We guard substations, campuses and plants, and night rounds on foot are hard to staff. We need a wheeled outdoor patrol robot that drives set routes by itself and shows our control room what it sees.

1. Volume: 60 a year. Our own workshop maintains them.
2. Size: at most 1.1 m long, and 1.45 m high with the camera at its lowest. It drives through gates 800 mm wide. At most 130 kg.
3. It keeps to its route within 50 mm, also between buildings where satellite reception is poor.
4. Ground: paving, asphalt and firm gravel. At least 1.4 m/s on the level, slopes of 15 degrees in any direction, and raised edges of 15 mm. It turns round on a road 4 m wide without reversing.
5. A person beside it can stop every motion by hand, without any software. It then stands still, on those slopes too.
6. Nothing that comes down may press on a hand with more than 150 N.
7. Camera: zoom picture by day and night, endless view all round, and 75 degrees up and down. The highest viewpoint is at least 1.3 m above ground. The viewpoint can change by at least 200 mm in height on command, to see past rails and glare.
8. It warns people with lamps that show from both sides, and carries speech both ways.
9. Seven hours of patrol on one charge, on a 48 V system. One person changes the battery on site; it weighs at most 15 kg and passers-by can't take it.
10. It charges itself at our docks. Each has two contacts, 152 mm apart between centres and 195 mm above ground, on a tongue that reaches 60 mm out.
11. Weather: IP55, -10 to 40 °C, full sun.
12. Electrical parts that wear or blow, and the computer, can be reached without taking the body off.

The designer's answer:

**What the site asks of the machine**

At the 130 kg limit, a 15 degree slope pulls with 130 x 9.81 x sin 15 = 330 N. Rolling adds about 37 N. On a 250 mm tyre that is 367 x 0.125 = 46 N m at the driven axle. Seven hours from a 48 V, 24 Ah pack (1,152 Wh) allow a mean of 165 W. I plan for 115 kg.

**Turning without scrubbing**

1. *Steered front wheels, driven rear wheels.* Skid steering needs no linkage. But four wheels 310 mm ahead of and behind the middle resist a turn on the spot with 0.8 x 1,275 N x 0.31 m = 316 N m. Over the 548 mm track that takes 577 N a side, or 144 N m at the wheels, three times the slope. It also spoils the wheel odometry that the 50 mm route needs.

2. *Rack and pinion.* A 200 W servo with a 50:1 planetary reducer gives 28 N m at a pinion of 45 mm pitch radius: 620 N in the rack. A front tyre sliding on a 30 mm lever asks 0.8 x 282 N x 0.03 = 7 N m. With the levers of arms and tie rods at full lock, both wheels need about 350 N. The arms lean in, so the inner wheel turns 31 degrees and the outer 24. The tie rods are about as long as the wishbones and nearly parallel to them, so springing hardly steers.

**Four solid tyres on uneven ground**

3. *Double wishbones at each wheel.* Solid tyres can't puncture, but a rigid frame on them would stand on three wheels. A pivoted front beam would keep contact, yet pass each jolt to lidar and camera. Equal wishbones 90 mm long keep the wheels upright. Springs of 40 N/mm give 40 x (48.3/85.6)² = 12.7 N/mm at the wheel. The rear has 37 mm of bump. The front has 20, because a steered tyre swings under the shell: 125 + 20 = 145, in an arch of 147 radius.

4. *Hubs.* Two 6004 bearings sit 24 mm apart. A side force of 0.8 x 356 N at the tyre's radius makes 36 N m, so 1.5 kN a bearing, or up to 1.9 with the wheel's own load, against about 5 kN static. The 20 mm axle sees 36,000 / 785 = 46 MPa. It is 42CrMo4, which leaves room for kerb blows.

**One motor that also holds the hill, nose up**

5. *A 750 W servo, 25:1 gearbox and differential.* Two wheel motors would need two amplifiers and two brakes. One motor gives 2.4 x 25 x 0.9 = 54 N m for the 46 needed, and 3,000 / 25 = 120 rpm, or 1.57 m/s. Its 4 N m spring brake holds 100 N m at the axle; the slope asks 41. An open differential would let the robot roll if one rear wheel lost grip, so a spring-applied lock joins both outputs whenever the brake is on.

**A camera that rises, and a lidar that sees under it**

6. *Screw lift.* A fixed mast can't change the viewpoint, and a scissor has many joints to seal. A 60 x 40 aluminium tube slides 250 mm in two acetal guides. The Tr12 x 3 screw holds it without a brake. The gear motor gives 400 N against about 85 N of weight, at 300 rpm x 3 mm = 15 mm/s. An Oldham coupling spares the gearbox the offset between two separately bolted blocks. A 608 bearing, held both ways by circlips and shoulders, takes the thrust.

7. *Lowering on a hand.* A current limit is set for about 135 N: 99 from the screw and 85 of weight, less some 49 of drag in the guides. Without that drag it would be 184, so the limit must drop until the screw gives at most 150 - 85 = 65 N. A sensing edge under the pedestal stops the lowering at a touch.

8. *Pan and tilt.* Pan runs through a 5:1 belt and has 0.45 N m. Swinging about 3 kg (0.011 kg m²) to 90 degrees/s in 0.2 s takes 0.09, plus seal drag. An 18-way slip ring makes it endless. Tilt has 0.5 N m through 72:18 teeth; a 1.5 kg head 20 mm out of balance asks 0.3.

9. *Lidar in a recess in the tower's front.* On top it would need the camera's place. In the recess its window is about 730 mm up and sees some 225 degrees. Rangers and a camera cover the rear.

**A shell for 60 a year**

10. *Folded sheet.* Moulds for panels this size don't suit 60 sets. The chassis is a welded tub of 3 mm S235. Lower shell and tower are 2 mm 5052, laser-cut, rolled at the corners, welded and powder-coated. Shoulder and wheel discs are thermoformed, in ASA. From 20 to 60 °C in the sun, the 851 mm shoulder grows 851 x 0.000072 x 40 = 2.5 mm more than the aluminium. It has 2 mm of play at each end and wide screw holes along the waist. Its screws to the tower are tighter: over 520 mm it wants 1.5 mm there and gets 0.5, so its eight holes there must grow from 5.5 to 7 mm, under washers, and the heat test must show whether it bulges.

11. *Machined pieces.* Wishbones, uprights and camera housings are milled or turned 6061; pins are ground stainless bar. Guides and battery rails are acetal, which slides dry.

**Power, stop and cables**

12. *Stop loop.* Two stop buttons and the tail edge, in series, hold a two-channel relay. It feeds contactor, lift, pan, tilt and brake, and both amplifiers' safe torque off. A press cuts all five drives, and the brake falls in.

13. *Battery.* The 12.3 kg pack slides on two rails onto a floating plug, behind a hatch with six tamper-proof screws.

14. *Cables.* They pass the deck through plugged grommets and a gland. One coiled hybrid cable follows the mast: 9¼ turns stretch to a pitch of 39 mm.

**Bought:** motors, gearboxes, amplifiers, dampers, half shafts, tyres, bearings, battery, sensors, lamps and safety parts.

**Making**
- Weld tub, end plates and ears; then drill the pin holes in line.
- Coat after welding, with bores and threads masked.
- Ream wishbone bores in a jig.
- Weld the roof into the tower's wall and screw in the bridge, which holds the flanks; then weld in the lidar's recess and the sole.

**Assembly**
1. Drive unit, rack and steering unit into the tub.
2. Tie rods, dampers, wishbones, hubs and half shafts; then wheels and bumper.
3. Deck, with lift, posts, rails and amplifiers; battery tunnel; belly cover.
4. Lower shell, depth camera, waist tray.
5. Tower with shoulder, front stop button, router and lidar.
6. Pedestal and camera, built and tested aside.
7. Service panel, battery, hatch.

For service, the rear panel opens 260 x 320 mm onto fuse, contactor and computer. The drive motor comes out through the belly.

**Check against the brief**
- Length: met, 943 mm. Height: met, 1,298 mm, under 1,320 at any tilt.
- Gate: met. 628 mm wide leaves 86 mm a side; about 700 at full lock.
- Mass: 115 kg estimated; to be weighed with the changes asked for below, which may add 15 kg.
- Route within 50 mm: to be tested.
- Speed: met, 1.57 m/s.
- Climbing forwards: met on torque; it needs a grip of about 0.41.
- Cross slope: met on the estimated centre of mass, 374 mm high: atan(274 / 374) = 36 degrees, or 35 with the lift raised.
- Reversing uphill, or parked nose down: only the rear wheels drive and brake, and they carry 40% of the load. Parking needs a grip of 0.27 / 0.40 = 0.68, reversing up about 0.75. Missed on gravel and wet ground, also for a hand stop on the way down. Both front wheels need spring-applied brakes in the same stop loop, with a hand release like the motor's, their torque and their room in the hubs still to be worked out: with all four held, any grip above tan 15° = 0.27 stops and holds the robot. Until then, park nose up. None of the changes asked for above, here and below is in the model that follows, and all of them hold up its release. Reversing up stays missed: can every route climb nose first?
- 15 mm edge: 710 N on a 59 mm lever is 42 N m of 54. To be tested from standstill.
- Turning: about 3.4 m between walls; met by calculation.
- Hand stop: the cut is met at both ends. One button is 895 mm up on the tail. With that alone, someone at the nose would have to walk round, so a second one is 870 mm up on the tower's front, in series with it. Standing still is missed nose down on gravel and wet ground, as above.
- 150 N: open until the lift's current limit is lowered; then to be tested.
- Camera: height and travel met; the night picture, lit by six infrared lamps above the lens, is to be tested. The lens rises from 1.20 to 1.45 m; tilt is 90 degrees each way, but the view 75 degrees down is missed: at 45 the lens's axis is only 60 mm above the pedestal at the rim of the camera's own base, which is 62 high. The buyer has still to say whether the wide cameras may cover the rest; if not, the head needs a place clear of base and pedestal. Raised on a slope, the mast can lean about 0.2 degrees in its guides.
- Lamps: met by red lamps on both sides and a blue one behind. Speech: to be tested; the loudspeaker faces the rear under a hood, the microphone the front.
- Seven hours: 7.7 at an estimated 150 W; to be tested. Driving without a pause is missed: electronics take 79 W, lamps 14 and rolling 37 x 1.57 / 0.9 = 65. That leaves 7 of the 165 W for all brake and lock coils, the scanner and the losses in motor, amplifiers and converters. The pack must grow within its 15 kg, or the buyer say how long a patrol stands still.
- Battery change: met, 12.3 kg behind special screws.
- Dock: the contacts' places are met; they lie 30 mm ahead of the rear tyres' back, within the tongue's reach. Docking by itself is to be tested: the contacts are 26 mm wide, so it must back in within about 13 mm sideways, much closer than its route.
- IP55 and temperature: to be tested, charging in frost too. The pack mustn't charge below 0 °C, so its protection board bars that, and the dock first feeds a 100 W heater in the pack. From -10 °C, at about 1,000 J/kg K, this takes 12.3 x 1,000 x 10 / 100 = 1,230 s, or 21 minutes, plus losses. Braking downhill charges the pack too, and the board would bar that as well, so whether it stays above 0 °C on patrol is to be tested. Where the board bars it, up to (330 - 37) x 1.57 = 460 W from the wheels has nowhere to go, and the robot loses its electric brake: the drive rail needs a braking resistor, its size and place still to be worked out.
- Access: met for fuses, contactor and computer. To be tested for the safety relay, whose contacts wear too: it stands some 460 mm in from the panel, beyond the control board. Not shown for amplifiers and converters, which must come out through windows in tunnel and tray, nor for the mast's coiled cable, under that tray: their ways out have to be worked out.

Other trade-offs: the differential is open while driving, so one wheel on ice can spin. The front bumper has no switch, and a contact edge is too thin for the 1.57² / (2 x 0.8 x 9.81) = 0.16 m that even a dry stop on four braked wheels takes. So an outdoor safety laser scanner at the nose must cut the drives and drop the brakes early enough to stop short of anyone, and let the robot drive on once the way is clear; its range and height have to be worked out, so that the foot of a slope doesn't halt it. The tail's edge, 18 mm deep, is too thin for full speed as well, so the drive amplifier must cap reversing at 0.05 m/s. On the level, an estimated 0.1 s for relay and brake then takes 5 mm, and the braking itself under 1 mm; to be tested. Backing down a 15 degree slope, the robot gains 9.81 x sin 15 x 0.1 = 0.25 m/s before the brake bites, which no cap cures: what guards the tail there has still to be worked out. So has what guards the rear tyres, on the level too: they stand beyond the edge's ends and reach 10 mm further back, so it can't feel a foot behind them. A stop also cuts the holding current of pan and tilt, so an unbalanced head can sag, though a hand stop should still every motion: before release the head must be balanced or tilt get a brake. The leads of the two limit sensors could be swapped, as could pan with tilt and contactor coil with brake, so their plugs are keyed: each fits only its own socket.

design.py (build123d, millimetres) builds the pieces and their assembly, and ends with product, the parts list, where each made piece names the folder of its shop programs. Its other words: bodies: what moves as one, the first standing still; joins: how the copies of a body hold; joints: a tree, each at 0 in the pose drawn; stops: copies that meet at the end of a range; loops: pins that close a linkage; couples: gears, screws, belts and cables; rolls: how it runs on the floor; springs: their two ends; cables: drawn only; order: each copy with the way it comes from, and how far; show: about six seconds of the product at work; along: threaded on before the wire is fixed; yearly: how many are made in a year; spec: the ratings, loads, sizes and flows of such a product; drives: what moves each axis; tools: tool points with their payload. Part 1 of 6:

FILE: design.py
"""Outdoor patrol robot: a steered, sprung four-wheel chassis, a welded aluminium shell, a lidar, and a pan-tilt camera on a lift."""

import functools
import math
from collections import defaultdict

from build123d import *


# ---- Wheels
AXLE_Y = 310  # half the wheelbase
TYRE_D, TYRE_W, TYRE_EDGE, TYRE_X = 250, 60, 19, 274
TYRE_BAND_T, TYRE_PRESS, RIM_LIP = 2, 0.08, (193, 3)  # the tyre's steel band is pressed over the rim's knurl, which stands 0.3 proud, against a lip
AXLE_Z = TYRE_D / 2
RIM_D, RIM_BORE, RIM_WEB, RIM_DISH_D, RIM_DISH = 190, 178, 8, 156, 5  # the dish hides the wheel screws
WHEEL_PCD, SPIGOT_D = 60, 30  # four M8 round a centring spigot
DISC_D, DISC_T, DISC_PCD, DISC_SCREWS = 194, 3, 170, 8
DISC_BOSS_D, DISC_BOSS_H, DISC_THREAD = 44, 7, 8.5

# ---- Hubs, measured outward from the kingpin
KING_X = 252
HUB_IN, HUB_OUT, HUB_HALF, HUB_LIP, HUB_LIP_D = -14, 30, 28, 3, 35
HUB_BEARING = (20, 42, 12)  # 6004
HUB_SPACER = 12
HUB_SEATS = (HUB_IN + HUB_LIP, HUB_IN + HUB_LIP + HUB_BEARING[2] + HUB_SPACER)
HUB_CLIP = HUB_SEATS[1] + HUB_BEARING[2]
CLIP_GROOVE_D, CLIP_GROOVE_W = 44.5, 1.85  # DIN 472, 42 x 1.75
FLANGE_D, FLANGE_IN, FLANGE_OUT, AXLE_COLLAR_D = 76, 31, 39, 26
AXLE_END, AXLE_NUT_T, AXLE_RELIEF, AXLE_RELIEF_Z = -19, 6, 2, HUB_SEATS[0] - 0.5
STUB_D, STUB_L, STUB_PIN_D, STUB_PIN_AT = 16, 20, 6, 10
SPLINE, PLUNGE = (6, 13, 3.5), 3  # ISO 14, 6 x 13 x 16: the half shafts slide so far each way on the differential
KNUCKLE_HALF, JAW_GAP, JAW_T, JAW_REACH, KINGPIN_THREAD = 44, 90.2, 14, 13, 15
UPRIGHT_T, UPRIGHT_EYE, UPRIGHT_THROAT = 30, 12, 22
LOWER_EYE, UPPER_EYE = (-44, -41), (-44, 65)

# ---- Suspension
ARM_L, ARM_T, ARM_NOSE, DROOP = 90, 18, 10, 18
ARM_TRAVEL, FRONT_TRAVEL = (-8, 24), (-6, 13)  # degrees of droop and bump from the standing height. A buffer on the front dampers keeps the tyres off the arches at full lock
ARM_RUN, ARM_DROP = ARM_L * math.cos(math.radians(DROOP)), ARM_L * math.sin(math.radians(DROOP))
PIVOT_X = KING_X + LOWER_EYE[0] - ARM_RUN
PIVOT_Z = [AXLE_Z + eye[1] + ARM_DROP for eye in (LOWER_EYE, UPPER_EYE)]
BAY_HALF, EAR_T, EAR_R = 70, 5, 12
ARM_HALF, FORK_HALF = 67.8, 16.2
ARM_SHIM, EAR_TAB = (10.1, 16, 1), (20, 198)  # a tab locates each ear in the tub, and shims of 0 to 2 take up what welding leaves
LOWER_TIP, LOWER_KNEE, LOWER_WAIST, LOWER_WINDOW, LOWER_FORK = 46, 65, 78, 38, 71
UPPER_TIP, UPPER_KNEE, UPPER_WAIST, UPPER_WINDOW, UPPER_FORK = 31, 54, 78, 64, 73
UPPER_LEG = 53
PIN_HOLE, PIN_FLOAT, PIN_CHAMFER, DAMPER_NUT_HOLE, DAMPER_THREAD = 10.2, 0.6, 0.6, 8.4, 15
PIN_D, PIN_PLAY, PIN_END, PIN_GROOVE = 10, 0.05, 4, (9.6, 1.1)  # groove to DIN 471, 10 x 1
BUSH_D, BUSH_L, BUSH_FLANGE = 12, 15, (18, 1)
DAMPER_Y, DAMPER_AT, DAMPER_TOP, DAMPER_W = -34, 55, (146, 250), 24
DAMPER_GAP, DAMPER_SCREW_L = 24.8, 50
DAMPER_SEATS, SPRING_D, SPRING_WIRE, SPRING_COILS = (36, 26), 35, 5.5, 9
SPRING_RATE, SPRING_FREE = 40, {"front": 105, "rear": 108}  # at the standing height each spring carries just its corner

# ---- Steering
STEER_RANGE = 33  # at the pinion
STEER_BALL, STEER_ARM_T, STEER_EYE = (-23, 59), 12, 10  # from the kingpin: the arm leans in, so that at full lock the inner wheel turns 31 degrees and the outer 24
STEER_MODULE, STEER_TEETH, STEER_BACKLASH, STEER_PINION_Z, STEER_PINION_W, STEER_HUB = 1.5, 60, 0.06, 145, 12, (30, 11)
STEER_PITCH_R = STEER_MODULE * STEER_TEETH / 2
RACK, RACK_END, RACK_GAPS = (20, 16, 2.5), 8, 17  # depth, height and corner of the bar
RACK_Y = STEER_PITCH_R - STEER_MODULE + RACK[0] / 2 - AXLE_Y
RACK_GUIDE, RACK_GUIDE_X, RACK_GUIDE_BOLT, RACK_GUIDE_THREAD, RACK_PLAY = (16, 50, 33), 82, 18, 12, 0.08
BALL_W, BALL_NECK, ROD_END_L = 20, 10.6, 32
TIE_ROD_D, TIE_THREAD, TIE_ENGAGED, TIE_HOLE = 10, 19.5, 11, 4
STEER_FACE_Z, STEER_PCD, STEER_PILOT, STEER_SHAFT = 178, 52, 40, (14, 35)
STEER_BRACKET_T, STEER_BRACKET_Y, STEER_BRACKET_H, SHIM = 3, (-40, 28), 40, (6.1, 12, 1)  # shims take up what folding leaves between bracket and tub
STEER_BOLTS = [(y - AXLE_Y, STEER_FACE_Z + 20) for y in (-26, 16)]
STEER_REDUCER_L = 84

# ---- Drive
DRIVE_RATIO, STEER_RATIO = 25, 50
JOINT_D, JOINT_L = 30, 34  # a universal joint: diameter, and from its cross to its end
JOINT_X = KING_X + AXLE_END - 1 - JOINT_L
OUTPUT_Z, MOTOR_Z, REDUCER_FRONT, REDUCER_HALF = AXLE_Z + ARM_DROP, 190, 55, 45
REDUCER_BOLTS = [(x, z) for x in (-30, 30) for z in (170, 220)]
CONTACT_AT, CONTACT_PITCH = (76, 195), 32
DIFF_LOCK, BRAKE_LEVER_AT, BRAKE_LEVER_L = (72, 23), 125, 95  # the lever's place is measured from the motor's flange

# ---- Chassis
TUB_HALF, TUB_T, BELLY_Z, TUB_TOP, TUB_LIP = 107, 3, 130, 275, 137
TUB_END = AXLE_Y + BAY_HALF
DECK_T, DECK_GAP = 3, 4
DECK_Z = TUB_TOP + DECK_T
DECK_SCREWS = [(x, y) for y in (-290, -150, 0, 140, 350) for x in (-123, 123)]
STAY_X, STAY_BAR, STAY_Z, STAY_TIP, STAY_BOLTS = 73, (25, 15), 197, -470, (-425, -455)
BELLY_OPENING, BELLY_OPENING_Y, BELLY_LAP = (130, 340), 62, 20  # the drive motor comes out through it
BELLY_SCREWS = [(x, BELLY_OPENING_Y + y) for x in (-75, 75) for y in (-155, 0, 155)]
FRONT_RANGERS = [(x, 166) for x in (-70, 70)]

# ---- Bumper
RAIL, RAIL_WALL, RAIL_R, RAIL_Y, RAIL_HALF, RAIL_Z = 16, 1.5, 2, -500, 193, (225, 305)
WING_L, WING_ANGLE = 84, 40
STRAP_W, STRAP_T, STRAP_R, STRAP_BACK = 28, 6, 10, -410

# ---- Lower shell
SKIN = 2
BODY_HALF, NOSE_Y, TAIL_Y, NOSE_R, TAIL_R = 238, -452, 407, 70, 25
SKIRT_Z, TAIL_SKIRT_Z, WAIST_Z, ARCH_R = 231, 245, 528, (147, 140)
SEAM, SEAM_Y = 0.4, (-335, -150)  # root gap of a butt weld, and its place on the right flank of lower shell and tower
ROW_Z, ROW_PITCH, ROW_FIRST = 508, 106, -368
ROW_X, ROW_Y = [(k - 1.5) * ROW_PITCH for k in range(4)], [ROW_FIRST + k * ROW_PITCH for k in range(8)]
BAND_Z, BAND_H, BAND_END, BAND_R, BAND_LAP = 434, 76, -290, 30, 12
NOSE_CAMERA_Z, PANEL_HOLE = 364, 22.3
HATCH_OPENING, HATCH_Z, HATCH_LAP, HATCH_T = (200, 176), 384, 22, 3  # its sill stands 18 above the deck
SEAL_T, SEAL_GAP, SEAL_SPACER_D = 3, 2, 10  # spacers at the screws let the covers squeeze their foam by a third
HATCH_SCREWS = [(x, HATCH_Z + z) for x in (-111, 111) for z in (-65, 65)] + [(0, HATCH_Z + z) for z in (-99, 99)]
ISOLATOR_AT, SOCKET_AT = (168, 400), (-168, 400)
REAR_RANGERS, TAIL_EDGE, TAIL_EDGE_Z, TAIL_EDGE_LEAD = [(x, 320) for x in (-170, 170)], (360, 20, 18), 258, (-92, 8)
FOOT_Y, FOOT_W, FOOT_LEG, FOOT_SCREW_X = (-205, 235), 40, 30, 218

# ---- Shoulder and tower
SHOULDER_T, SHOULDER_LAP, SHOULDER_PLAY, SHOULDER_DRAFT, SHOULDER_LEDGE, SHOULDER_R = 3, 30, 2, 2.5, 4, 5
ROW_HOLES, WAIST_SEAL, LIP_TAPE = (6.6, 8), (24, 4), (18, 3)  # the screws hold the shoulder between two foam tapes, in wide holes, so that it can grow with heat
TOWER_HALF, TOWER_FRONT, TOWER_BACK, TOWER_R, TOWER_Z = 214, -283, 382, 28, 576
SHOULDER_Z = TOWER_Z - 0.1  # under a film of sealant
FRONT_LEAN, FLANK_LEAN = 14, 2
SHELF_Z, CEILING_Z, RECESS_Y, SHELF_R = 665, 815, (-108, -126), 30
BROW_Z, ROOF_Z, RISER_Y, RISER_R, RIDGE_Y, ROOF_FALL = 925, 1055, (119, 131), 36, 190, 15
SOLE_T, SOLE_W = 3, 30
SOLE_SCREWS = [(x, y) for y in (-200, -25, 150, 320) for x in (-197, 197)]
LIDAR_Y, LIDAR_D, LIDAR_SEAT_H, LIDAR_PCD, LIDAR_CABLE = -206, 103, 15, 80, 24
LIDAR_BASE, LIDAR_WINDOW, LIDAR_CAP = 18, 72, 8
LIDAR_RING, LIDAR_GROOVE = (90, 2), (2.7, 1.5)  # O-ring round the lidar's screws and cable
SERVICE_OPENING, SERVICE_Z, SERVICE_LAP = (260, 320), 780, 24
SERVICE_SCREWS = [(x, z) for x in (-142, 142) for z in (-145, 0, 145)] + [(x, z) for x in (-55, 55) for z in (-172, 172)]
STOP_AT, START_AT, REAR_CAMERA_AT, SPEAKER_AT, FAN_AT, INLET_Z = (85, 115), (-85, 115), (0, 115), (-62, 10), (62, 10), -105
FRONT_STOP_AT = (115, 870)  # beside the pedestal's way, so that no hand on the button is under it
FAN_PITCH, SPEAKER_PITCH, FILTER, FAN_SPACER = 71.5, 63, (230, 76, 10), (4.3, 8, 8)
VENT_HOOD, VENT_HOOD_Z, VENT_FLANGE, VENT_SCREWS = (206, 100, 20), (2, -115), 26, [(x, z) for x in (-120, 120) for z in (-30, 30)]  # open at the bottom
AERIAL_AT, AERIAL_HOLE = 135, 16.5  # its place is measured down the roof's fall
BRIDGE_Z, BRIDGE_Y, BRIDGE_EDGE = 972, (194, 342), 5
BRIDGE_ROWS = [((204, 314), 32), ((226, 270, 314), 13)]  # two rows of screws in each flank, so far under the falling roof
BRIDGE_HOLE, BRIDGE_HOLE_Y, ROUTER_AT = 40, 307, (-105, 270)

# ---- Inner frame and equipment
POST, POST_SLOT, POST_THREAD, BRACKET_T = 20, (6, 1.8, 11, 5.5), 16, 3
POSTS = [(x, y) for y in (-370, 0, 320) for x in (-205, 205)]
TRAY_T, TRAY_Z, TRAY_LIP, TRAY_GAP = 3, 525, 29, 9.5
BATTERY, BATTERY_Y = (180, 288, 165), 104
BATTERY_RAIL, RAIL_FLOOR, RAIL_FENCE, RAIL_LEAD, RAIL_SCREW_PITCH, RAIL_THREAD = (30, 280, 32), 20, 10, (3, 20), 110, 14
BATTERY_Z, BATTERY_PLAY = DECK_Z + RAIL_FLOOR, 0.4
KEEPER, KEEPER_X, KEEPER_LEAD, KEEPER_SCREW_PITCH = (12, 260, 10), 68, (3, 20), 180
TUNNEL_T, TUNNEL_HALF, TUNNEL_R, TUNNEL_LEAN, TUNNEL_END, TUNNEL_TOP = 2, 90.5, 16, 6, 400, BATTERY_Z + BATTERY[2] + BATTERY_PLAY + KEEPER[2]
PLUG, PLUG_Z, PLUG_LEAD, PLUG_FLOAT = (44, 22), 433, 3, 1.2
DRIVER, CONVERTER, COMPUTER, ROUTER, NAVIGATOR = (50, 140, 95), (38, 159, 97), (150, 200, 60), (100, 140, 35), (70, 90, 30)
CONTACTOR, FUSE, BUS, SAFETY_RELAY = (56, 56, 60), (32, 70, 35), (44, 70, 35), (76, 100, 45)
DECK_UNITS = {"Drive amplifier": (DRIVER, (168, 130)), "Steering amplifier": (DRIVER, (168, -120)), "Converter 24 V": (CONVERTER, (-168, -120)), "Converter 12 V": (CONVERTER, (-168, 130))}
TRAY_UNITS = {"Computer": (COMPUTER, (-85, 220)), "Navigation unit": (NAVIGATOR, (-135, -170)), "Safety relay": (SAFETY_RELAY, (130, -125)),  # what wears or blows stands behind the service panel
              "Contactor": (CONTACTOR, (55, 210)), "Main fuse": (FUSE, (145, 300)), "Bus block": (BUS, (55, 300)), "Charge diode": (FUSE, (145, 210))}
UNIT_INSET, UNIT_EAR, UNIT_EAR_T = 12, 12, 2
GROMMET_D, GROMMET_BORE, GROMMET_PCD = 50, 42, 18
GLAND_AT, GLAND_D, MOTOR_CABLE_D = (78, -25), 20, 12
DRAINS, DRAIN_D = [(x, y) for x in (-160, 160) for y in (-420, 380)], 10
DECK_OPENING, DECK_OPENING_Y, FOAM_T = (64, 84), 10, 10
TRAY_WINDOW, TRAY_WINDOW_AT, TUNNEL_WINDOW, TUNNEL_WINDOW_AT = (120, 130), (130, -295), (170, 110), (235, 372)  # amplifiers and converters come out through these
DECK_GROMMETS, TRAY_GROMMETS = [(72, -170), (-72, -170)], [(125, 118), (-125, 60), (50, 85)]
CONTROL_BOARD, CONTROL_AT, BOARD_T, STANDOFF_L, BOARD_INSET = (100, 100), (130, 0), 1.6, 10, 5
DEPTH_CAMERA, DEPTH_Y, DEPTH_BRACKET_W = (124, 26, 29), -412, 80

# ---- Lift
LIFT_Y, LIFT_STROKE, LIFT_LEAD = -75, 250, 3
MAST, MAST_WALL, MAST_R, MAST_Z = (60, 40), 3, 6, (459, 1037)
MAST_FOOT, MAST_CABLE_X, MAST_CABLE_D, MAST_PORT_Z, MAST_PORT_D, WIPER_T = (76, 50, 8), -21, 12, 985, 22, 3
HYBRID_D, COIL_X, COIL_D, COIL_Z, COIL_TURNS, COIL_ROD, COIL_ROD_THREAD, DECK_JUNCTION = 9, -82, 58, (295, 405), 9.25, (20, 420), 16, (-70, 25)  # a coiled cable follows the mast, on a rod
COLUMN_Y, COLUMN_HALF, COLUMN_T, COLUMN_FLANGE, COLUMN_TOP, COLUMN_TOE = -43, 55, 3, 33, 912, -100
COLUMN_FEET = [(x, y) for x in (-35, 35) for y in (-88, -62)]
GUIDE, GUIDE_Z, GUIDE_PLAY, GUIDE_BOLT_X = (90, 28, 20), (710, 890), (0.05, 0.55), 37
PLUNGER_X, PLUNGER_L = 18, 16  # three plungers in each guide keep the mast against its front and right faces
BLOCK_HALF, BLOCK_NOSE, BLOCK_BOLT_X, BLOCK_THREAD, GUIDE_THREAD, THRUST_LIP_D = 32, 21, 24, 11, 16, 17
LIFT_MOTOR_Z, MOTOR_BLOCK_T, LIFT_MOTOR_PCD = 392, 10, 28
THRUST_Z, THRUST_BLOCK_T, THRUST_NOSE, THRUST_SEAT_D, THRUST_BEARING = 430, 12, 16, 21.98, (8, 22, 7)  # 608
THRUST_LIP, THRUST_GROOVE, JOURNAL_GROOVE = 2, (23, 1.1), (7.6, 0.9)  # the 608 holds the screw both ways; grooves to DIN 472, 22 x 1, and DIN 471, 8 x 0.8
THRUST_CLIP = THRUST_LIP + THRUST_BEARING[2]
COUPLING_D, COUPLING_BORE, COUPLING_Z, COUPLING_HUB_L = 20, 8, (405, 428), 7  # an Oldham coupling: the gear motor gives the screw torque only
COUPLING_TENON, COUPLING_DISC_BORE, COUPLING_FLOAT = (6, 3), 10, 0.1
NUT_D, NUT_FLANGE, NUT_PCD, LEAD_SCREW_TOP = 18, (32, 5), 25, 735
LIMIT_Z, LIMIT_Y, LIMIT_L = (455, 702), LIFT_Y + MAST_FOOT[1] / 2 + 1, 36  # the sensors are set 1 mm off the mast's foot
TIE_X, TIE_Z, TIE_Y = 28, 547, 32
MAST_HEAD, MAST_SOCKET, MAST_HEAD_BORE, MAST_BOLT_X, MAST_BOLT_Z = (90, 35), 25, 32, 8, 1023
SOCKET_PLAY, MAST_CAP_THREAD, HEAD_CHANNEL = 0.6, 15, (10, 8)  # two screws draw the mast's rear wall against the head
PILLARS, PILLAR_THREAD = [(x, y) for x in (-20, 20) for y in (-40, 40)], 10  # the pedestal's floor hangs on them

# ---- Pedestal
PEDESTAL_HALF, PEDESTAL_Y, PEDESTAL_Z, PEDESTAL_T = 65, (-181, 15), (937, 1050), 3
PEDESTAL_EDGE = (12, 9)  # a soft sensing edge under its floor
RED_LAMP, BLUE_LAMP, LAMP_Y, LAMP_Z = (112, 100, 10), (124, 100, 30), -91, 990
RED_SCREWS, BLUE_SCREWS = [(-40, -15), (40, -15)], [(-53, 0), (53, 0)]
PEDESTAL_CAMERA_Z, MICROPHONE_Z = 963, 1018
JUNCTION, JUNCTION_Y, CAMERA_PORT = (60, 30, 20), -138, (-54, 10)

# ---- Camera, measured up from the pedestal
CAMERA_R, CAMERA_H, CAMERA_TOP_R, CAMERA_PCD = 83, 244, 25, 100
PLATE_T, PLATE_SPIGOT, BASE_H, BASE_WALL, BASE_ROOF, BASE_PCD = 6, 2, 62, 8, 5, 157
DISPLAY, DISPLAY_R, DISPLAY_Z = (44, 26), 3.5, 39
BASE_COUNTERBORE, BASE_THREAD, PAN_HUB_THREAD, TABLE_COUNTERBORE, CHEEK_THREAD, TRUNNION_THREAD, PAN_BRACKET_T = (6, 3.2), 8.5, 7.5, (8, 4.2), 11, 8, 2
PAN_HUB_D, PAN_HUB_Z, PAN_HUB_PCD, PAN_SEAL = 56, 26, 49, (30, 42, 5)
PAN_HUB_FLAT, PAN_SLOT = 25.5, (-2.5, 1.5)  # the motor slides so far in and out
PAN_SEAT = PAN_HUB_Z + HUB_LIP
PAN_CLIP = PAN_SEAT + 2 * HUB_BEARING[2]
PAN_TEETH, BELT_TEETH, BELT_PITCH, BELT_W, BELT_Z, PAN_CENTRES = (100, 20), 116, 2, 6, 17, 49.3  # GT2
PULLEY_HALF, SPINDLE_FLAT = 4.5, 9
SPINDLE_END, SPINDLE_BORE, SPINDLE_FLANGE, SPINDLE_PCD = 9.5, 13, (52, 4), 40
SLIP_RING_D, SLIP_RING_PCD = 12.5, 20
NEMA17, NEMA17_PITCH, NEMA17_PILOT = 42.3, 31, 22
CAMERA_BOARD, CAMERA_BOARD_HOLES = (36, 72), [(45, -47), (45, 47)]  # inner edge and radius
YOKE_Z, YOKE_T, SLOT_HALF = 63, 13, 45
CHEEK_T, CHEEK_HALF, CHEEK_TOP, CHEEK_R, COVER_T = 5, 62, 236, 22, 2.5
CHEEK_BOLT_Y, COVER_SCREWS = 22, [(-52, 70), (52, 70), (-30, 222), (30, 222)]
CHEEK_GASKET, CHEEK_PORT = (1, 0.8, 5), 7  # thickness, squeezed thickness and width; the cables' hole
TILT_Z, HEAD_HALF, HEAD_SIDE, HEAD_R, HEAD_EDGE, HEAD_WALL, HEAD_SPLIT = 172, 41, 152, 95, 6, 3, -34
TILT_RANGE = (-90, 90)
LENS_D, LENS_Z, PANE_T, IR_WINDOW, IR_Z = 64, -21, 1.5, (62, 38), 35
LID_SCREWS, HEAD_THREAD = [(y, z) for y in (-44, 44) for z in (-68, 68)], 8
TILT_BEARING, TILT_SEAT, TRUNNION_PCD, TRUNNION_BORE, TRUNNION_PILOT = (20, 32, 7), 32.5, 14, 8, 1.5  # 6804
TILT_MODULE, TILT_TEETH, TILT_FACE, TILT_BACKLASH, PINION_ANGLE = 1, (72, 18), 6, 0.02, 55  # the mesh is set by shifting the motor in its holes
CRADLE_T, CRADLE_X, CRADLE_Z, CRADLE_FRONT = 2, 9, 4, -61
CRADLE_SCREWS, ZOOM_SCREWS = [(-24, 44), (58, 24)], [(x, y) for x in (-16, -2) for y in (-36, -12)]
HOME_SENSOR, HOME_MAGNET, PAN_HOME, TILT_HOME = (6, 10, 1.8), (5, 1.5), (19, -19), (45, 0)  # each stepper counts from a Hall switch
ZOOM, IR_BOARD, IR_HOLES, IR_PAD_T = (48, 92, 50), (56, 36, 2), [(-18.5, 5), (18.5, 5)], 1  # the board's third size is its middle's rise
IR_PLUG, IR_NOTCH = (0, 16), (12, 8)  # cradle and pad back the whole board, but for a notch at its plug
IR_LAMPS, IR_LENS = [(-19.5, -8), (-6.5, -8), (6.5, -8), (19.5, -8), (6.5, 6), (-6.5, 6)], (12, 9)

# ---- Rubber sleeves where cables pass metal: hole, length, lip
SLEEVES = {"Lidar sleeve": (LIDAR_CABLE, 8, 2), "Mast foot sleeve": (MAST_CABLE_D, 8, 0), "Camera sleeve": (CAMERA_PORT[1], 11, 2), "Trunnion sleeve": (TRUNNION_BORE, 20, 0),
           "Cheek sleeve": (CHEEK_PORT, CHEEK_T, 0), "Tail sleeve": (TAIL_EDGE_LEAD[1], EAR_T, 2)}

# ---- Standard sizes
PITCH = {2: 0.4, 2.5: 0.45, 3: 0.5, 4: 0.7, 5: 0.8, 6: 1, 8: 1.25}
CLEAR = {2: 2.4, 2.5: 2.9, 3: 3.4, 4: 4.5, 5: 5.5, 6: 6.6, 8: 9}
CLINCH = {3: (4.2, 6.3, 1.5), 4: (5.4, 7.9, 2), 5: (6.4, 8.7, 2), 6: (8.7, 11, 4)}  # hole, body, height
CAP_HEAD = {2: (3.8, 1.5), 2.5: (4.5, 2), 3: (5.5, 2.5), 4: (7, 3), 5: (8.5, 4), 6: (10, 5), 8: (13, 6)}  # diameter, key
BUTTON_HEAD = {3: (5.7, 2), 4: (7.6, 2.5), 5: (9.5, 3), 6: (10.5, 4), 8: (14, 5)}
UP, DOWN, LEFT, RIGHT, BACK, FORE = (0, 0, 1), (0, 0, -1), (1, 0, 0), (-1, 0, 0), (0, 1, 0), (0, -1, 0)
ON_END = (Align.CENTER, Align.CENTER, Align.MIN)
CUT = Mode.SUBTRACT


# ================================================================ Features

def tan(degrees):
    return math.tan(math.radians(degrees))


def polar(r, degrees):
    return r * math.cos(math.radians(degrees)), r * math.sin(math.radians(degrees))


def ring(d, count, first=0, about=(0, 0)):
    """The points of a bolt circle."""
    return [(about[0] + u, about[1] + v) for u, v in (polar(d / 2, first + 360 * k / count) for k in range(count))]


def square(pitch, about=(0, 0)):
    return [(about[0] + u * pitch / 2, about[1] + v * pitch / 2) for u in (-1, 1) for v in (-1, 1)]


def at_x(x, points):
    return [(x, y, z) for y, z in points]


def at_y(y, points):
    return [(x, y, z) for x, z in points]


def at_z(z, points):
    return [(x, y, z) for x, y in points]


def both_sides(half):
    """An outline from its half: the points, and their images across the second axis."""
    return [*half, *[(-u, *rest) for u, *rest in reversed(half) if u]]


def facing(point, way, across=None):
    """A place whose z runs along way."""
    return Plane(point, x_dir=across, z_dir=way).location


def block(x0, x1, y0, y1, z0, z1, mode=Mode.ADD):
    with Locations(((x0 + x1) / 2, (y0 + y1) / 2, (z0 + z1) / 2)):
        Box(abs(x1 - x0), abs(y1 - y0), abs(z1 - z0), mode=mode)


def boss(points, way, d, length, mode=Mode.ADD):
    with Locations(*[facing(point, way) for point in points]):
        Cylinder(d / 2, length, align=ON_END, mode=mode)


def drill(points, way, d, depth):
    boss(points, way, d, depth, CUT)


def tap(points, way, d, depth):
    """Blind threads, with the tap drill's run beyond them."""
    drill(points, way, d, depth)
    drill(points, way, round(d - PITCH[d] + 0.01, 1), depth + 2 * PITCH[d])


def outline(points):
    """A flat face through (u, v) or, at a rounded corner, (u, v, radius)."""
    face = Face(Wire.make_polygon([point[:2] for point in points]))
    face = face if face.normal_at().Z > 0 else Face(Wire.make_polygon([point[:2] for point in points[::-1]]))
    for u, v, *radius in points:
        if radius and radius[0]:
            face = face.fillet_2d(radius[0], [face.vertices().sort_by_distance((u, v, 0))[0]])
    return face


def strip(points, t):
    """The section of a bent sheet. The points follow one face, with the metal to their left; a corner is (u, v), bent to an inside radius of t, or (u, v, inside radius)."""
    spots = [Vector(*point[:2]) for point in points]
    ways = [(b - a).normalized() for a, b in zip(spots, spots[1:])]
    near, far = [], []
    for k, (point, spot) in enumerate(zip(points, spots)):
        before, after = ways[max(k - 1, 0)], ways[min(k, len(ways) - 1)]
        other = spot + Vector(-before.Y - after.Y, before.X + after.X) * (t / (1 + before.dot(after)))
        inside, turn = (point[2] if len(point) > 2 else t), before.cross(after).Z
        radii = (0, 0) if abs(turn) < 1e-9 else (inside + t, inside) if turn > 0 else (inside, inside + t)
        near.append((spot.X, spot.Y, radii[0]))
        far.append((other.X, other.Y, radii[1]))
    return outline(near + far[::-1])


def across_x(face, x0, x1, mode=Mode.ADD):
    """Extrudes a (y, z) face from x0 to x1."""
    return extrude(Plane.YZ.offset(x0) * face, x1 - x0, dir=LEFT, mode=mode)


def across_y(face, y0, y1, mode=Mode.ADD):
    """Extrudes an (x, z) face from y0 to y1."""
    return extrude(Plane.XZ.offset(-y0) * face, y1 - y0, dir=BACK, mode=mode)


def across_z(face, z0, z1, mode=Mode.ADD):
    return extrude(Plane.XY.offset(z0) * face, z1 - z0, dir=UP, mode=mode)


def panel(w, h, r, about=(0, 0)):
    """A rectangle with round corners."""
    return outline([(about[0] + u * w / 2, about[1] + v * h / 2, r) for u, v in ((-1, -1), (1, -1), (1, 1), (-1, 1))])


def turned(profile, mode=Mode.ADD):
    """Revolves (radius, z) points about z."""
    revolve(Plane.XZ * outline(profile), Axis.Z, mode=mode)


def sleeve_profile(bore, d, z0, z1):
    return [(bore / 2, z0), (d / 2, z0), (d / 2, z1), (bore / 2, z1)]


def make_sleeve(bore, d, length):
    with BuildPart() as sleeve:
        turned(sleeve_profile(bore, d, 0, length))
    return sleeve.part


def hexagon(af, z0, z1, mode=Mode.ADD):
    across_z(outline(ring(af / math.cos(math.pi / 6), 6)), z0, z1, mode)


def gear_face(teeth, module=TILT_MODULE, backlash=TILT_BACKLASH):
    """An involute spur gear of 20 degrees; the middle of a tooth lies on x."""
    pitch_r = module * teeth / 2
    base_r, root_r, tip_r = pitch_r * math.cos(math.radians(20)), pitch_r - 1.25 * module, pitch_r + module
    involute = lambda r: math.degrees(math.tan(a := math.acos(min(base_r / r, 1))) - a)
    half = lambda r: 90 / teeth - math.degrees(backlash / 2 / pitch_r) + involute(pitch_r) - involute(r)
    edges = []
    for middle in (360 * k / teeth for k in range(teeth)):
        rising, falling = ([polar(r, middle + side * half(r)) for r in (root_r, pitch_r, tip_r)] for side in (-1, 1))
        edges += [Edge.make_three_point_arc(*rising), Edge.make_line(rising[2], falling[2]), Edge.make_three_point_arc(*falling[::-1]),
                  Edge.make_line(falling[0], polar(root_r, middle + 360 / teeth - half(root_r)))]
    return Face(Wire(edges))


# ================================================================ Chassis and bumper (the tub and its belly cover are drawn where they lie in the robot)

EAR_Y = AXLE_Y - BAY_HALF - EAR_T / 2
RACK_GUIDE_SCREWS = [(side * RACK_GUIDE_X, RACK_Y + y) for side in (1, -1) for y in (-RACK_GUIDE_BOLT, RACK_GUIDE_BOLT)]


def make_tub():
    with BuildPart() as tub:
        lip = TUB_TOP - TUB_T
        across_y(strip([(-TUB_LIP, lip), (-TUB_HALF, lip), (-TUB_HALF, BELLY_Z), (TUB_HALF, BELLY_Z), (TUB_HALF, lip), (TUB_LIP, lip)], TUB_T), -TUB_END, TUB_END)
        drill(at_z(lip, DECK_SCREWS), UP, CLINCH[6][0], TUB_T)
        drill(at_x(-TUB_HALF, STEER_BOLTS), LEFT, CLEAR[6], 2 * TUB_HALF)
        across_x(panel(RACK[0] + 7, 40, 4, (RACK_Y, 161)), -TUB_HALF, TUB_HALF, CUT)  # the rack
        for y in (-EAR_Y, EAR_Y):
            block(-TUB_HALF, TUB_HALF, y - EAR_T / 2 - 0.1, y + EAR_T / 2 + 0.1, EAR_TAB[1] - EAR_TAB[0] / 2 - 0.1, EAR_TAB[1] + EAR_TAB[0] / 2 + 0.1, CUT)
        across_x(panel(44, 14, 6, (AXLE_Y - REDUCER_FRONT - BRAKE_LEVER_AT - 10, MOTOR_Z)), -TUB_HALF, 0, CUT)  # the brake's lever
        across_z(panel(*BELLY_OPENING, 10, (0, BELLY_OPENING_Y)), BELLY_Z, BELLY_Z + TUB_T, CUT)
        drill(at_z(BELLY_Z, BELLY_SCREWS), UP, CLINCH[5][0], TUB_T)
        drill(at_z(BELLY_Z, RACK_GUIDE_SCREWS), UP, CLEAR[5], TUB_T)
        across_z(panel(2 * (REDUCER_HALF + DIFF_LOCK[1] + 3), 100, 8, (0, AXLE_Y)), BELLY_Z, BELLY_Z + TUB_T, CUT)  # the differential's sump
        for side in (-1, 1):  # the half shafts' windows run through the bend
            block(side * (TUB_HALF - 16), side * TUB_HALF, AXLE_Y - 22, AXLE_Y + 22, BELLY_Z, OUTPUT_Z + 26, CUT)
        drill([(0, -200, BELLY_Z)], UP, DRAIN_D, TUB_T)
    return tub.part


def make_belly_cover():
    with BuildPart() as cover:
        across_z(panel(*[size + 2 * BELLY_LAP for size in BELLY_OPENING], 12, (0, BELLY_OPENING_Y)), BELLY_Z - SKIN, BELLY_Z)
        drill(at_z(BELLY_Z, BELLY_SCREWS), DOWN, CLEAR[5], SKIN)
        drill([(0, BELLY_OPENING_Y, BELLY_Z)], DOWN, DRAIN_D, SKIN)
    return cover.part


def ear_points():
    """The lug of the two wishbone pins, from under the belly to the tub's side."""
    out, low, high = PIVOT_X + EAR_R, PIVOT_Z[0] - EAR_R, PIVOT_Z[1] + EAR_R
    return [(TUB_HALF - 18, BELLY_Z), (TUB_HALF + 1, low, 8), (out, low, EAR_R), (out, high, EAR_R), (TUB_HALF, high)]


def end_plate():
    across_y(outline(both_sides([*ear_points(), (TUB_HALF, TUB_TOP)])), 0, EAR_T)
    drill([(side * PIVOT_X, 0, z) for side in (-1, 1) for z in PIVOT_Z], BACK, PIN_HOLE, EAR_T)


def make_front_plate():
    with BuildPart() as plate:
        end_plate()
        drill(at_y(0, FRONT_RANGERS), BACK, PANEL_HOLE, EAR_T)
    return plate.part


def contact_screws():
    return [(side * CONTACT_AT[0], CONTACT_AT[1] + dz * CONTACT_PITCH / 2) for side in (-1, 1) for dz in (-1, 1)]


def make_rear_plate():
    with BuildPart() as plate:
        end_plate()
        drill(at_y(0, REDUCER_BOLTS), BACK, CLEAR[8], EAR_T)
        drill(at_y(0, contact_screws()), BACK, CLEAR[5], EAR_T)
        drill([(TAIL_EDGE_LEAD[0], 0, TAIL_EDGE_Z)], BACK, TAIL_EDGE_LEAD[1], EAR_T)
        drill([(side * CONTACT_AT[0], 0, CONTACT_AT[1]) for side in (-1, 1)], BACK, 12, EAR_T)
    return plate.part


def make_pivot_ear():
    with BuildPart() as ear:
        relief = 2 * TUB_T
        across_y(outline([*ear_points(), (TUB_HALF, BELLY_Z, relief)]), -EAR_T / 2, EAR_T / 2)
        block(TUB_HALF - TUB_T, TUB_HALF, -EAR_T / 2, EAR_T / 2, EAR_TAB[1] - EAR_TAB[0] / 2, EAR_TAB[1] + EAR_TAB[0] / 2)
        drill([(PIVOT_X, -EAR_T / 2, z) for z in PIVOT_Z], BACK, PIN_HOLE, EAR_T)
    return ear.part


def make_damper_ear(hole):
    with BuildPart() as ear:
        (x, z), r = DAMPER_TOP, 13
        lip, toe = TUB_TOP - TUB_T, PIVOT_Z[1] - 16  # a gusset from under the tub's lip to below the upper pin
        across_y(outline([(TUB_HALF, toe), (TUB_HALF + 5, toe), (TUB_HALF + 10, z - r - 8, 8), (x + r, z - r, r - 3), (x + r, z + r, r - 3), (TUB_LIP, lip), (TUB_HALF, lip, 2 * TUB_T)]), -EAR_T / 2, EAR_T / 2)
        drill([(x, -EAR_T / 2, z)], BACK, hole, EAR_T)
    return ear.part


def make_damper_head_ear():
    return make_damper_ear(PIN_HOLE)


def make_damper_nut_ear():
    return make_damper_ear(DAMPER_NUT_HOLE)


def make_bumper_stay():
    with BuildPart() as stay:
        block(-STAY_BAR[0] / 2, STAY_BAR[0] / 2, STAY_TIP, -TUB_END - EAR_T, 0, STAY_BAR[1])
        drill([(0, y, 0) for y in STAY_BOLTS], UP, 8, STAY_BAR[1])
    return stay.part


def bumper_tube(length, start=0, end=0):
    """Square tube along x from 0, its ends mitred."""
    across_x(panel(RAIL, RAIL, RAIL_R), -RAIL, length + RAIL)
    across_x(panel(RAIL - 2 * RAIL_WALL, RAIL - 2 * RAIL_WALL, RAIL_R - RAIL_WALL), -RAIL, length + RAIL, CUT)
    across_z(outline([(-RAIL * tan(start), -RAIL), (length - RAIL * tan(end), -RAIL), (length + RAIL * tan(end), RAIL), (RAIL * tan(start), RAIL)]), -RAIL, RAIL, Mode.INTERSECT)


def make_bumper_rail():
    with BuildPart() as rail:
        bumper_tube(2 * RAIL_HALF, WING_ANGLE / 2, -WING_ANGLE / 2)
    return rail.part


def make_bumper_wing():
    with BuildPart() as wing:
        bumper_tube(WING_L, WING_ANGLE / 2)
    return wing.part


def make_bumper_upright():
    with BuildPart() as upright:
        bumper_tube(RAIL_Z[1] - RAIL_Z[0] - RAIL)
    return upright.part


def make_bumper_end():
    with BuildPart() as end:
        bumper_tube(RAIL_Z[1] - RAIL_Z[0] + RAIL)
    return end.part


def make_bumper_strap():
    with BuildPart() as strap:
        front, low = RAIL_Y + RAIL / 2, STAY_Z - STRAP_T
        across_x(strip([(front, RAIL_Z[1] + RAIL / 2 - 3), (front, low, STRAP_R), (STRAP_BACK, low)], STRAP_T), -STRAP_W / 2, STRAP_W / 2)
        drill([(0, y, low) for y in STAY_BOLTS], UP, CLEAR[8], STRAP_T)
    return strap.part


# ================================================================ Suspension (a wishbone runs along x from its inner pin)

def wishbone(tip, knee, waist, fork):
    end = ARM_L + ARM_NOSE
    half = [(-ARM_NOSE, ARM_HALF, 2), (knee, ARM_HALF, 8), (waist, tip, 6), (end, tip, 2)]
    across_z(outline([*half, *[(x, -y, r) for x, y, r in half[::-1]]]), -ARM_T / 2, ARM_T / 2)
    across_z(panel(60, 2 * FORK_HALF, 5.5, (fork + 30, 0)), -ARM_T / 2, ARM_T / 2, CUT)
    drill([(0, -ARM_HALF, 0)], BACK, BUSH_D, 2 * ARM_HALF)
    drill([(ARM_L, -ARM_HALF, 0)], BACK, PIN_D, 2 * ARM_HALF)


def make_lower_wishbone():
    with BuildPart() as arm:
        wishbone(LOWER_TIP, LOWER_KNEE, LOWER_WAIST, LOWER_FORK)
        leg, rib, reach = DAMPER_Y - DAMPER_GAP / 2, DAMPER_Y + DAMPER_GAP / 2, DAMPER_AT + 15
        window = [(-2 * ARM_NOSE, leg), (reach, leg, 5.5), (reach, rib, 5.5), (LOWER_WINDOW, rib, 3), (LOWER_WINDOW, -leg, 10), (-2 * ARM_NOSE, -leg)]
        across_z(outline(window), -ARM_T / 2, ARM_T / 2, CUT)  # with the pocket for the damper's eye
        drill([(DAMPER_AT, -ARM_HALF, 0)], BACK, PIN_HOLE, DAMPER_SCREW_L)
        tap([(DAMPER_AT, -ARM_HALF, 0)], BACK, 8, DAMPER_SCREW_L + DAMPER_THREAD)
    return arm.part


def make_upper_wishbone():
    with BuildPart() as arm:
        wishbone(UPPER_TIP, UPPER_KNEE, UPPER_WAIST, UPPER_FORK)
        half = [(-2 * ARM_NOSE, UPPER_LEG, 0), (UPPER_KNEE - 1, UPPER_LEG, 8), (UPPER_WINDOW, UPPER_TIP + 2, 8)]
        across_z(outline([*half, *[(x, -y, r) for x, y, r in half[::-1]]]), -ARM_T / 2, ARM_T / 2, CUT)  # the damper passes here
    return arm.part


def pin_profile(grip):
    """A ground pin with a circlip groove at each end, about its middle."""
    r, (groove_d, groove_w), seat, end = (PIN_D - PIN_PLAY) / 2, PIN_GROOVE, grip / 2 + PIN_FLOAT, grip / 2 + PIN_END
    half = [(r, seat), (groove_d / 2, seat), (groove_d / 2, seat + groove_w), (r, seat + groove_w), (r, end - PIN_CHAMFER), (r - PIN_CHAMFER, end), (0, end)]
    return half + [(r, -z) for r, z in half[::-1]]


INNER_GRIP, LOWER_GRIP, UPPER_GRIP = 2 * (BAY_HALF + EAR_T), 2 * LOWER_TIP, 2 * UPPER_TIP


def make_pin(grip):
    with BuildPart() as pin:
        turned(pin_profile(grip))
    return pin.part


def make_inner_pin():
    return make_pin(INNER_GRIP)


def make_lower_pin():
    return make_pin(LOWER_GRIP)


def make_upper_pin():
    return make_pin(UPPER_GRIP)


# ================================================================ Hubs (x runs outward from the kingpin, along the axle)

def hub_bore():
    drill([(HUB_OUT, 0, 0)], RIGHT, HUB_BEARING[1], HUB_OUT - HUB_SEATS[0])  # 42 H7 for two 6004
    drill([(HUB_OUT, 0, 0)], RIGHT, HUB_LIP_D, HUB_OUT - HUB_IN + 1)
    drill([(HUB_CLIP, 0, 0)], LEFT, CLIP_GROOVE_D, CLIP_GROOVE_W)


def wishbone_eyes():
    drill(at_y(-UPRIGHT_T / 2, (LOWER_EYE, UPPER_EYE)), BACK, BUSH_D, UPRIGHT_T)


def make_rear_upright():
    with BuildPart() as upright:
        (x, low), (_, high), r = LOWER_EYE, UPPER_EYE, UPRIGHT_EYE
        web = [(x - r, low - r, r - 1), (x + r, low - r, 15), (8, -HUB_HALF, 8), (HUB_OUT, -HUB_HALF), (HUB_OUT, HUB_HALF), (8, HUB_HALF, 8), (x + r - 4, high + r, r - 1), (x - r, high + r, r - 1), (x - r, high - r, r - 1),
               (HUB_IN, UPRIGHT_THROAT, 8), (HUB_IN, -UPRIGHT_THROAT, 8), (x - r, low + r, r - 1)]
        across_y(outline(web), -UPRIGHT_T / 2, UPRIGHT_T / 2)
        block(HUB_IN, HUB_OUT, -HUB_HALF, HUB_HALF, -HUB_HALF, HUB_HALF)
        wishbone_eyes()
        hub_bore()
    return upright.part


def make_kingpin_carrier():
    with BuildPart() as carrier:
        (x, _), (_, high), r, jaw = LOWER_EYE, UPPER_EYE, UPRIGHT_EYE, JAW_GAP / 2
        throat, outer = x + r - 2, jaw + JAW_T
        across_y(outline([(x - r, -outer, r), (JAW_REACH, -outer, 3), (JAW_REACH, -jaw, 1), (throat, -jaw, 7.5), (throat, jaw, 7.5), (JAW_REACH, jaw, 1), (JAW_REACH, outer, 3),
                          (x + 2 * r + 2, outer, 8), (x + r - 4, high + r, 8), (x - r, high + r, r - 1)]), -UPRIGHT_T / 2, UPRIGHT_T / 2)
        wishbone_eyes()
        drill([(0, 0, -outer)], UP, BUSH_D, 2 * outer)
    return carrier.part


def make_knuckle():
    """Turned over, the left knuckle is the right one."""
    with BuildPart() as knuckle:
        across_z(panel(HUB_OUT - HUB_IN, 2 * HUB_HALF, 2, ((HUB_OUT + HUB_IN) / 2, 0)), -KNUCKLE_HALF, KNUCKLE_HALF)
        (x, y), r = STEER_BALL, STEER_EYE
        across_z(outline([(HUB_IN, 0), (HUB_OUT, 0), (HUB_OUT, HUB_HALF, 2), (x + r - 3, y + r, r), (x - r, y + r, r - 1), (x - r, y - 5, r), (HUB_IN, HUB_HALF, 10.5)]), -STEER_ARM_T / 2, STEER_ARM_T / 2)
        drill([(x, y, -STEER_ARM_T / 2)], UP, 8, STEER_ARM_T)
        tap([(0, 0, KNUCKLE_HALF)], DOWN, 8, KINGPIN_THREAD)
        tap([(0, 0, -KNUCKLE_HALF)], UP, 8, KINGPIN_THREAD)
        hub_bore()
    return knuckle.part

def axle_profile(stub):
    """Along z, outward: thread M20 x 1 with its relief, bearing journal, collar, wheel flange and spigot."""
    r, relief = HUB_BEARING[0] / 2, AXLE_RELIEF_Z
    end = [(0, AXLE_END - stub), (STUB_D / 2 - 0.82, AXLE_END - stub), (STUB_D / 2 - 0.02, AXLE_END - stub + 0.8), (STUB_D / 2 - 0.02, AXLE_END)] if stub else [(0, AXLE_END)]
    return [*end, (r - 0.8, AXLE_END), (r, AXLE_END + 0.8), (r, relief), (r - 0.8, relief), (r - 0.8, relief + AXLE_RELIEF), (r, relief + AXLE_RELIEF), (r, HUB_CLIP), (AXLE_COLLAR_D / 2, HUB_CLIP),
            (AXLE_COLLAR_D / 2, FLANGE_IN), (FLANGE_D / 2, FLANGE_IN), (FLANGE_D / 2, FLANGE_OUT), (SPIGOT_D / 2 - 0.03, FLANGE_OUT), (SPIGOT_D / 2 - 0.03, FLANGE_OUT + 5),
            (SPIGOT_D / 2 - 1, FLANGE_OUT + 6), (0, FLANGE_OUT + 6)]


def make_axle(stub):
    with BuildPart() as axle:
        turned(axle_profile(stub))
        drill(at_z(FLANGE_IN, ring(WHEEL_PCD, 4, 45)), UP, 8, FLANGE_OUT - FLANGE_IN)
        if stub:
            drill([(0, -STUB_D, AXLE_END - STUB_PIN_AT)], BACK, STUB_PIN_D, 2 * STUB_D)
    return axle.part


def make_front_axle():
    return make_axle(0)


def make_rear_axle():
    return make_axle(STUB_L)


INNER_SPACER, OUTER_SPACER = (20.2, 26, HUB_SPACER), (35, 41.8, HUB_SPACER)


def make_inner_spacer():
    return make_sleeve(*INNER_SPACER)


def make_outer_spacer():
    return make_sleeve(*OUTER_SPACER)


RIM_IN, RIM_OUT = TYRE_X - TYRE_W / 2 - KING_X, TYRE_X + TYRE_W / 2 - KING_X
RIM_SEAT = [(RIM_D / 2 - 1, RIM_OUT), (RIM_D / 2, RIM_OUT - 1), (RIM_D / 2, RIM_IN + RIM_LIP[1]), (RIM_LIP[0] / 2, RIM_IN + RIM_LIP[1]), (RIM_LIP[0] / 2, RIM_IN)]
RIM_WELL = [(RIM_BORE / 2 + 1, RIM_IN), (RIM_BORE / 2, RIM_IN + 1), (RIM_BORE / 2, FLANGE_OUT - 2), (RIM_BORE / 2 - 2, FLANGE_OUT), (SPIGOT_D / 2, FLANGE_OUT)]
RIM_FACE = [(RIM_DISH_D / 2, RIM_OUT), (RIM_DISH_D / 2 - RIM_DISH, RIM_OUT - RIM_DISH), (SPIGOT_D / 2, RIM_OUT - RIM_DISH)]
DISC_HOLES = ring(DISC_PCD, DISC_SCREWS, 180 / DISC_SCREWS)


def make_rim():
    with BuildPart() as rim:
        turned(RIM_SEAT + RIM_WELL + RIM_FACE[::-1])
        drill(at_z(FLANGE_OUT, ring(WHEEL_PCD, 4, 45)), UP, CLEAR[8], RIM_WEB)
        tap(at_z(RIM_OUT, DISC_HOLES), DOWN, 4, DISC_THREAD)
    return rim.part


def disc_face(lift):
    """The disc's inner face (lift 0) or outer face, from the axis to the edge."""
    r = DISC_BOSS_D / 2 - DISC_T + lift * tan(30)
    return [(0, DISC_BOSS_H + lift), (r - DISC_BOSS_H * tan(30), DISC_BOSS_H + lift, 3 + lift), (r, lift, 3 + DISC_T - lift), (DISC_D / 2, lift)]


def make_hub_disc():
    with BuildPart() as disc:
        turned(disc_face(0) + disc_face(DISC_T)[::-1])
        drill(at_z(0, DISC_HOLES), UP, CLEAR[4], DISC_T)
    return disc.part


# ================================================================ Steering

def make_steering_bracket():
    with BuildPart() as bracket:
        half, low, top = TUB_HALF - TUB_T - SHIM[2], STEER_FACE_Z - STEER_BRACKET_T, STEER_FACE_Z + STEER_BRACKET_H
        across_y(strip([(-half, top), (-half, low), (half, low), (half, top)], STEER_BRACKET_T), *[y - AXLE_Y for y in STEER_BRACKET_Y])
        drill([(0, -AXLE_Y, low)], UP, STEER_PILOT + 0.2, STEER_BRACKET_T)
        drill(at_z(low, ring(STEER_PCD, 4, 45, (0, -AXLE_Y))), UP, CLEAR[5], STEER_BRACKET_T)
        drill(at_x(-half, STEER_BOLTS), LEFT, CLINCH[6][0], 2 * half)
    return bracket.part


KEYWAY = (5, 9.3)  # DIN 6885 key 5 x 5 on a 14 shaft: width, and its floor from the axis


def make_steering_pinion():
    with BuildPart() as pinion:
        hub_d, hub_l = STEER_HUB
        across_z(gear_face(STEER_TEETH, STEER_MODULE, STEER_BACKLASH), 0, STEER_PINION_W)
        boss([(0, 0, STEER_PINION_W)], UP, hub_d, hub_l)
        drill([(0, 0, 0)], UP, STEER_SHAFT[0], STEER_PINION_W + hub_l)
        block(0, KEYWAY[1], -KEYWAY[0] / 2, KEYWAY[0] / 2, 0, STEER_PINION_W + hub_l, CUT)
        drill([(0, 0, STEER_PINION_W + hub_l / 2)], FORE, 6, hub_d)  # set screw
    return pinion.part


# The tie rods are as long as the wishbones and parallel to them, so that springing does not steer
OUTER_BALL = Vector(KING_X + STEER_BALL[0], STEER_BALL[1] - AXLE_Y, AXLE_Z + (STEER_ARM_T + BALL_W) / 2)
INNER_BALL = Vector(round(OUTER_BALL.X - ARM_RUN, 1), RACK_Y, round(OUTER_BALL.Z + ARM_DROP, 1))
RACK_HALF, RACK_Z, RACK_PITCH, RACK_PITCH_Y = INNER_BALL.X + RACK_END, INNER_BALL.Z - BALL_W / 2 - RACK[1], math.pi * STEER_MODULE, STEER_MODULE - RACK[0] / 2


def make_steering_rack():
    with BuildPart() as rack:
        across_x(panel(*RACK, (0, RACK[1] / 2)), -RACK_HALF, RACK_HALF)
        gap = both_sides([(RACK_PITCH / 4 + STEER_BACKLASH / 2 - depth * tan(20), RACK_PITCH_Y + depth) for depth in (-1.1 * STEER_MODULE, 1.25 * STEER_MODULE)])
        with BuildSketch(), GridLocations(RACK_PITCH, 1, RACK_GAPS, 1):
            add(outline(gap))
        extrude(amount=RACK[1], mode=CUT)
        drill([(side * INNER_BALL.X, 0, 0) for side in (-1, 1)], UP, 8, RACK[1])
    return rack.part


def make_rack_guide():
    with BuildPart() as guide:
        (t, width, height), (deep, high, r) = RACK_GUIDE, RACK
        across_x(outline(both_sides([(width / 2, 0), (width / 2, height, 6)])), -t / 2, t / 2)
        across_x(panel(deep + 2 * RACK_PLAY, high + 2 * RACK_PLAY, r + RACK_PLAY, (0, RACK_Z + high / 2 - BELLY_Z - TUB_T)), -t / 2, t / 2, CUT)
        tap([(0, y, 0) for y in (-RACK_GUIDE_BOLT, RACK_GUIDE_BOLT)], UP, 5, RACK_GUIDE_THREAD)
    return guide.part


TIE_ROD_L = round((OUTER_BALL - INNER_BALL).length - 2 * (ROD_END_L - TIE_ENGAGED))
TIE_ROD_END = [(0, 0), (3.2, 0), (4, 0.8), (4, TIE_THREAD - 2.5), (3.1, TIE_THREAD - 2.5), (3.1, TIE_THREAD), (TIE_ROD_D / 2, TIE_THREAD)]  # M8 with its relief


def make_tie_rod():
    """Its upper thread is left-handed: a bar through the cross hole sets the toe."""
    with BuildPart() as rod:
        turned(TIE_ROD_END + [(r, TIE_ROD_L - z) for r, z in TIE_ROD_END[::-1]])
        drill([(-TIE_ROD_D / 2, 0, TIE_ROD_L / 2)], LEFT, TIE_HOLE, TIE_ROD_D)
    return rod.part


# ================================================================ Shell (drawn where it lies in the robot)

def body_plan(inset):
    front, rear = NOSE_R - inset, TAIL_R - inset
    return outline(both_sides([(BODY_HALF - inset, NOSE_Y + inset, front), (BODY_HALF - inset, TAIL_Y - inset, rear)]))


def row_screws(inset):
    """The row of screws round the waist: (point, outward)."""
    ends = [((x, y, ROW_Z), way) for y, way in ((NOSE_Y + inset, FORE), (TAIL_Y - inset, BACK)) for x in ROW_X]
    return ends + [((side * (BODY_HALF - inset), y, ROW_Z), (side, 0, 0)) for side in (1, -1) for y in ROW_Y]


def drill_row(d):
    with Locations(*[facing(point, way) for point, way in row_screws(16)]):
        Cylinder(d / 2, 18, align=ON_END, mode=CUT)


def wall_of(solid, cutters, t):
    """Sheet that follows the upright faces of a solid, less what the cutters take; its edges are square to the sheet."""
    faces = Shell([face for face in solid.faces() if abs(face.normal_at().Z) < 0.5]).cut(*cutters).faces()
    return Solid.thicken(Shell(faces), -t)


def band_window(lap):
    return panel(400 + 2 * lap, BAND_H + 2 * lap, BAND_R + lap, (BAND_END - 200, BAND_Z))


def make_lower_shell():
    with BuildPart() as form:
        across_z(body_plan(0), SKIRT_Z, WAIST_Z)
    with BuildPart() as openings:
        for y, r in zip((-AXLE_Y, AXLE_Y), ARCH_R):
            boss([(-BODY_HALF - 1, y, AXLE_Z)], LEFT, 2 * r, 2 * BODY_HALF + 2)
        block(-BODY_HALF - 1, BODY_HALF + 1, AXLE_Y, TAIL_Y + 1, 0, TAIL_SKIRT_Z)
        across_x(band_window(0), -BODY_HALF - 1, BODY_HALF + 1)
        block(-BODY_HALF - 1, 0, SEAM_Y[0], SEAM_Y[0] + SEAM, 0, WAIST_Z + 1)
    with BuildPart() as shell:
        add(wall_of(form.part, [openings.part], SKIN))
        drill_row(ROW_HOLES[0])
        drill([(0, NOSE_Y, NOSE_CAMERA_Z)], BACK, PANEL_HOLE, SKIN)
        across_y(panel(*HATCH_OPENING, 6, (0, HATCH_Z)), TAIL_Y - SKIN, TAIL_Y, CUT)
        drill(at_y(TAIL_Y, HATCH_SCREWS), FORE, CLINCH[5][0], SKIN)
        drill(at_y(TAIL_Y, (ISOLATOR_AT, SOCKET_AT, *REAR_RANGERS)), FORE, PANEL_HOLE, SKIN)
        drill([(TAIL_EDGE_LEAD[0], TAIL_Y, TAIL_EDGE_Z)], FORE, TAIL_EDGE_LEAD[1], SKIN)
    return shell.part


GLUE_LINE = 2  # glazing tape, which gives as the band grows with heat


def make_black_band():
    with BuildPart() as band:
        across_z(body_plan(SKIN + GLUE_LINE), SKIRT_Z, WAIST_Z)
        across_z(body_plan(2 * SKIN + GLUE_LINE), SKIRT_Z, WAIST_Z, CUT)
        across_x(band_window(BAND_LAP), -BODY_HALF, BODY_HALF, Mode.INTERSECT)
    return band.part


def make_shell_foot():
    with BuildPart() as foot:
        wall = BODY_HALF - SKIN
        across_y(strip([(wall - FOOT_LEG, DECK_Z), (wall, DECK_Z), (wall, DECK_Z + FOOT_LEG)], SKIN), -FOOT_W / 2, FOOT_W / 2)
        drill([(FOOT_SCREW_X, 0, DECK_Z)], UP, CLEAR[5], SKIN)
    return foot.part


def hatch_face():
    return panel(*[size + 2 * HATCH_LAP for size in HATCH_OPENING], 14)
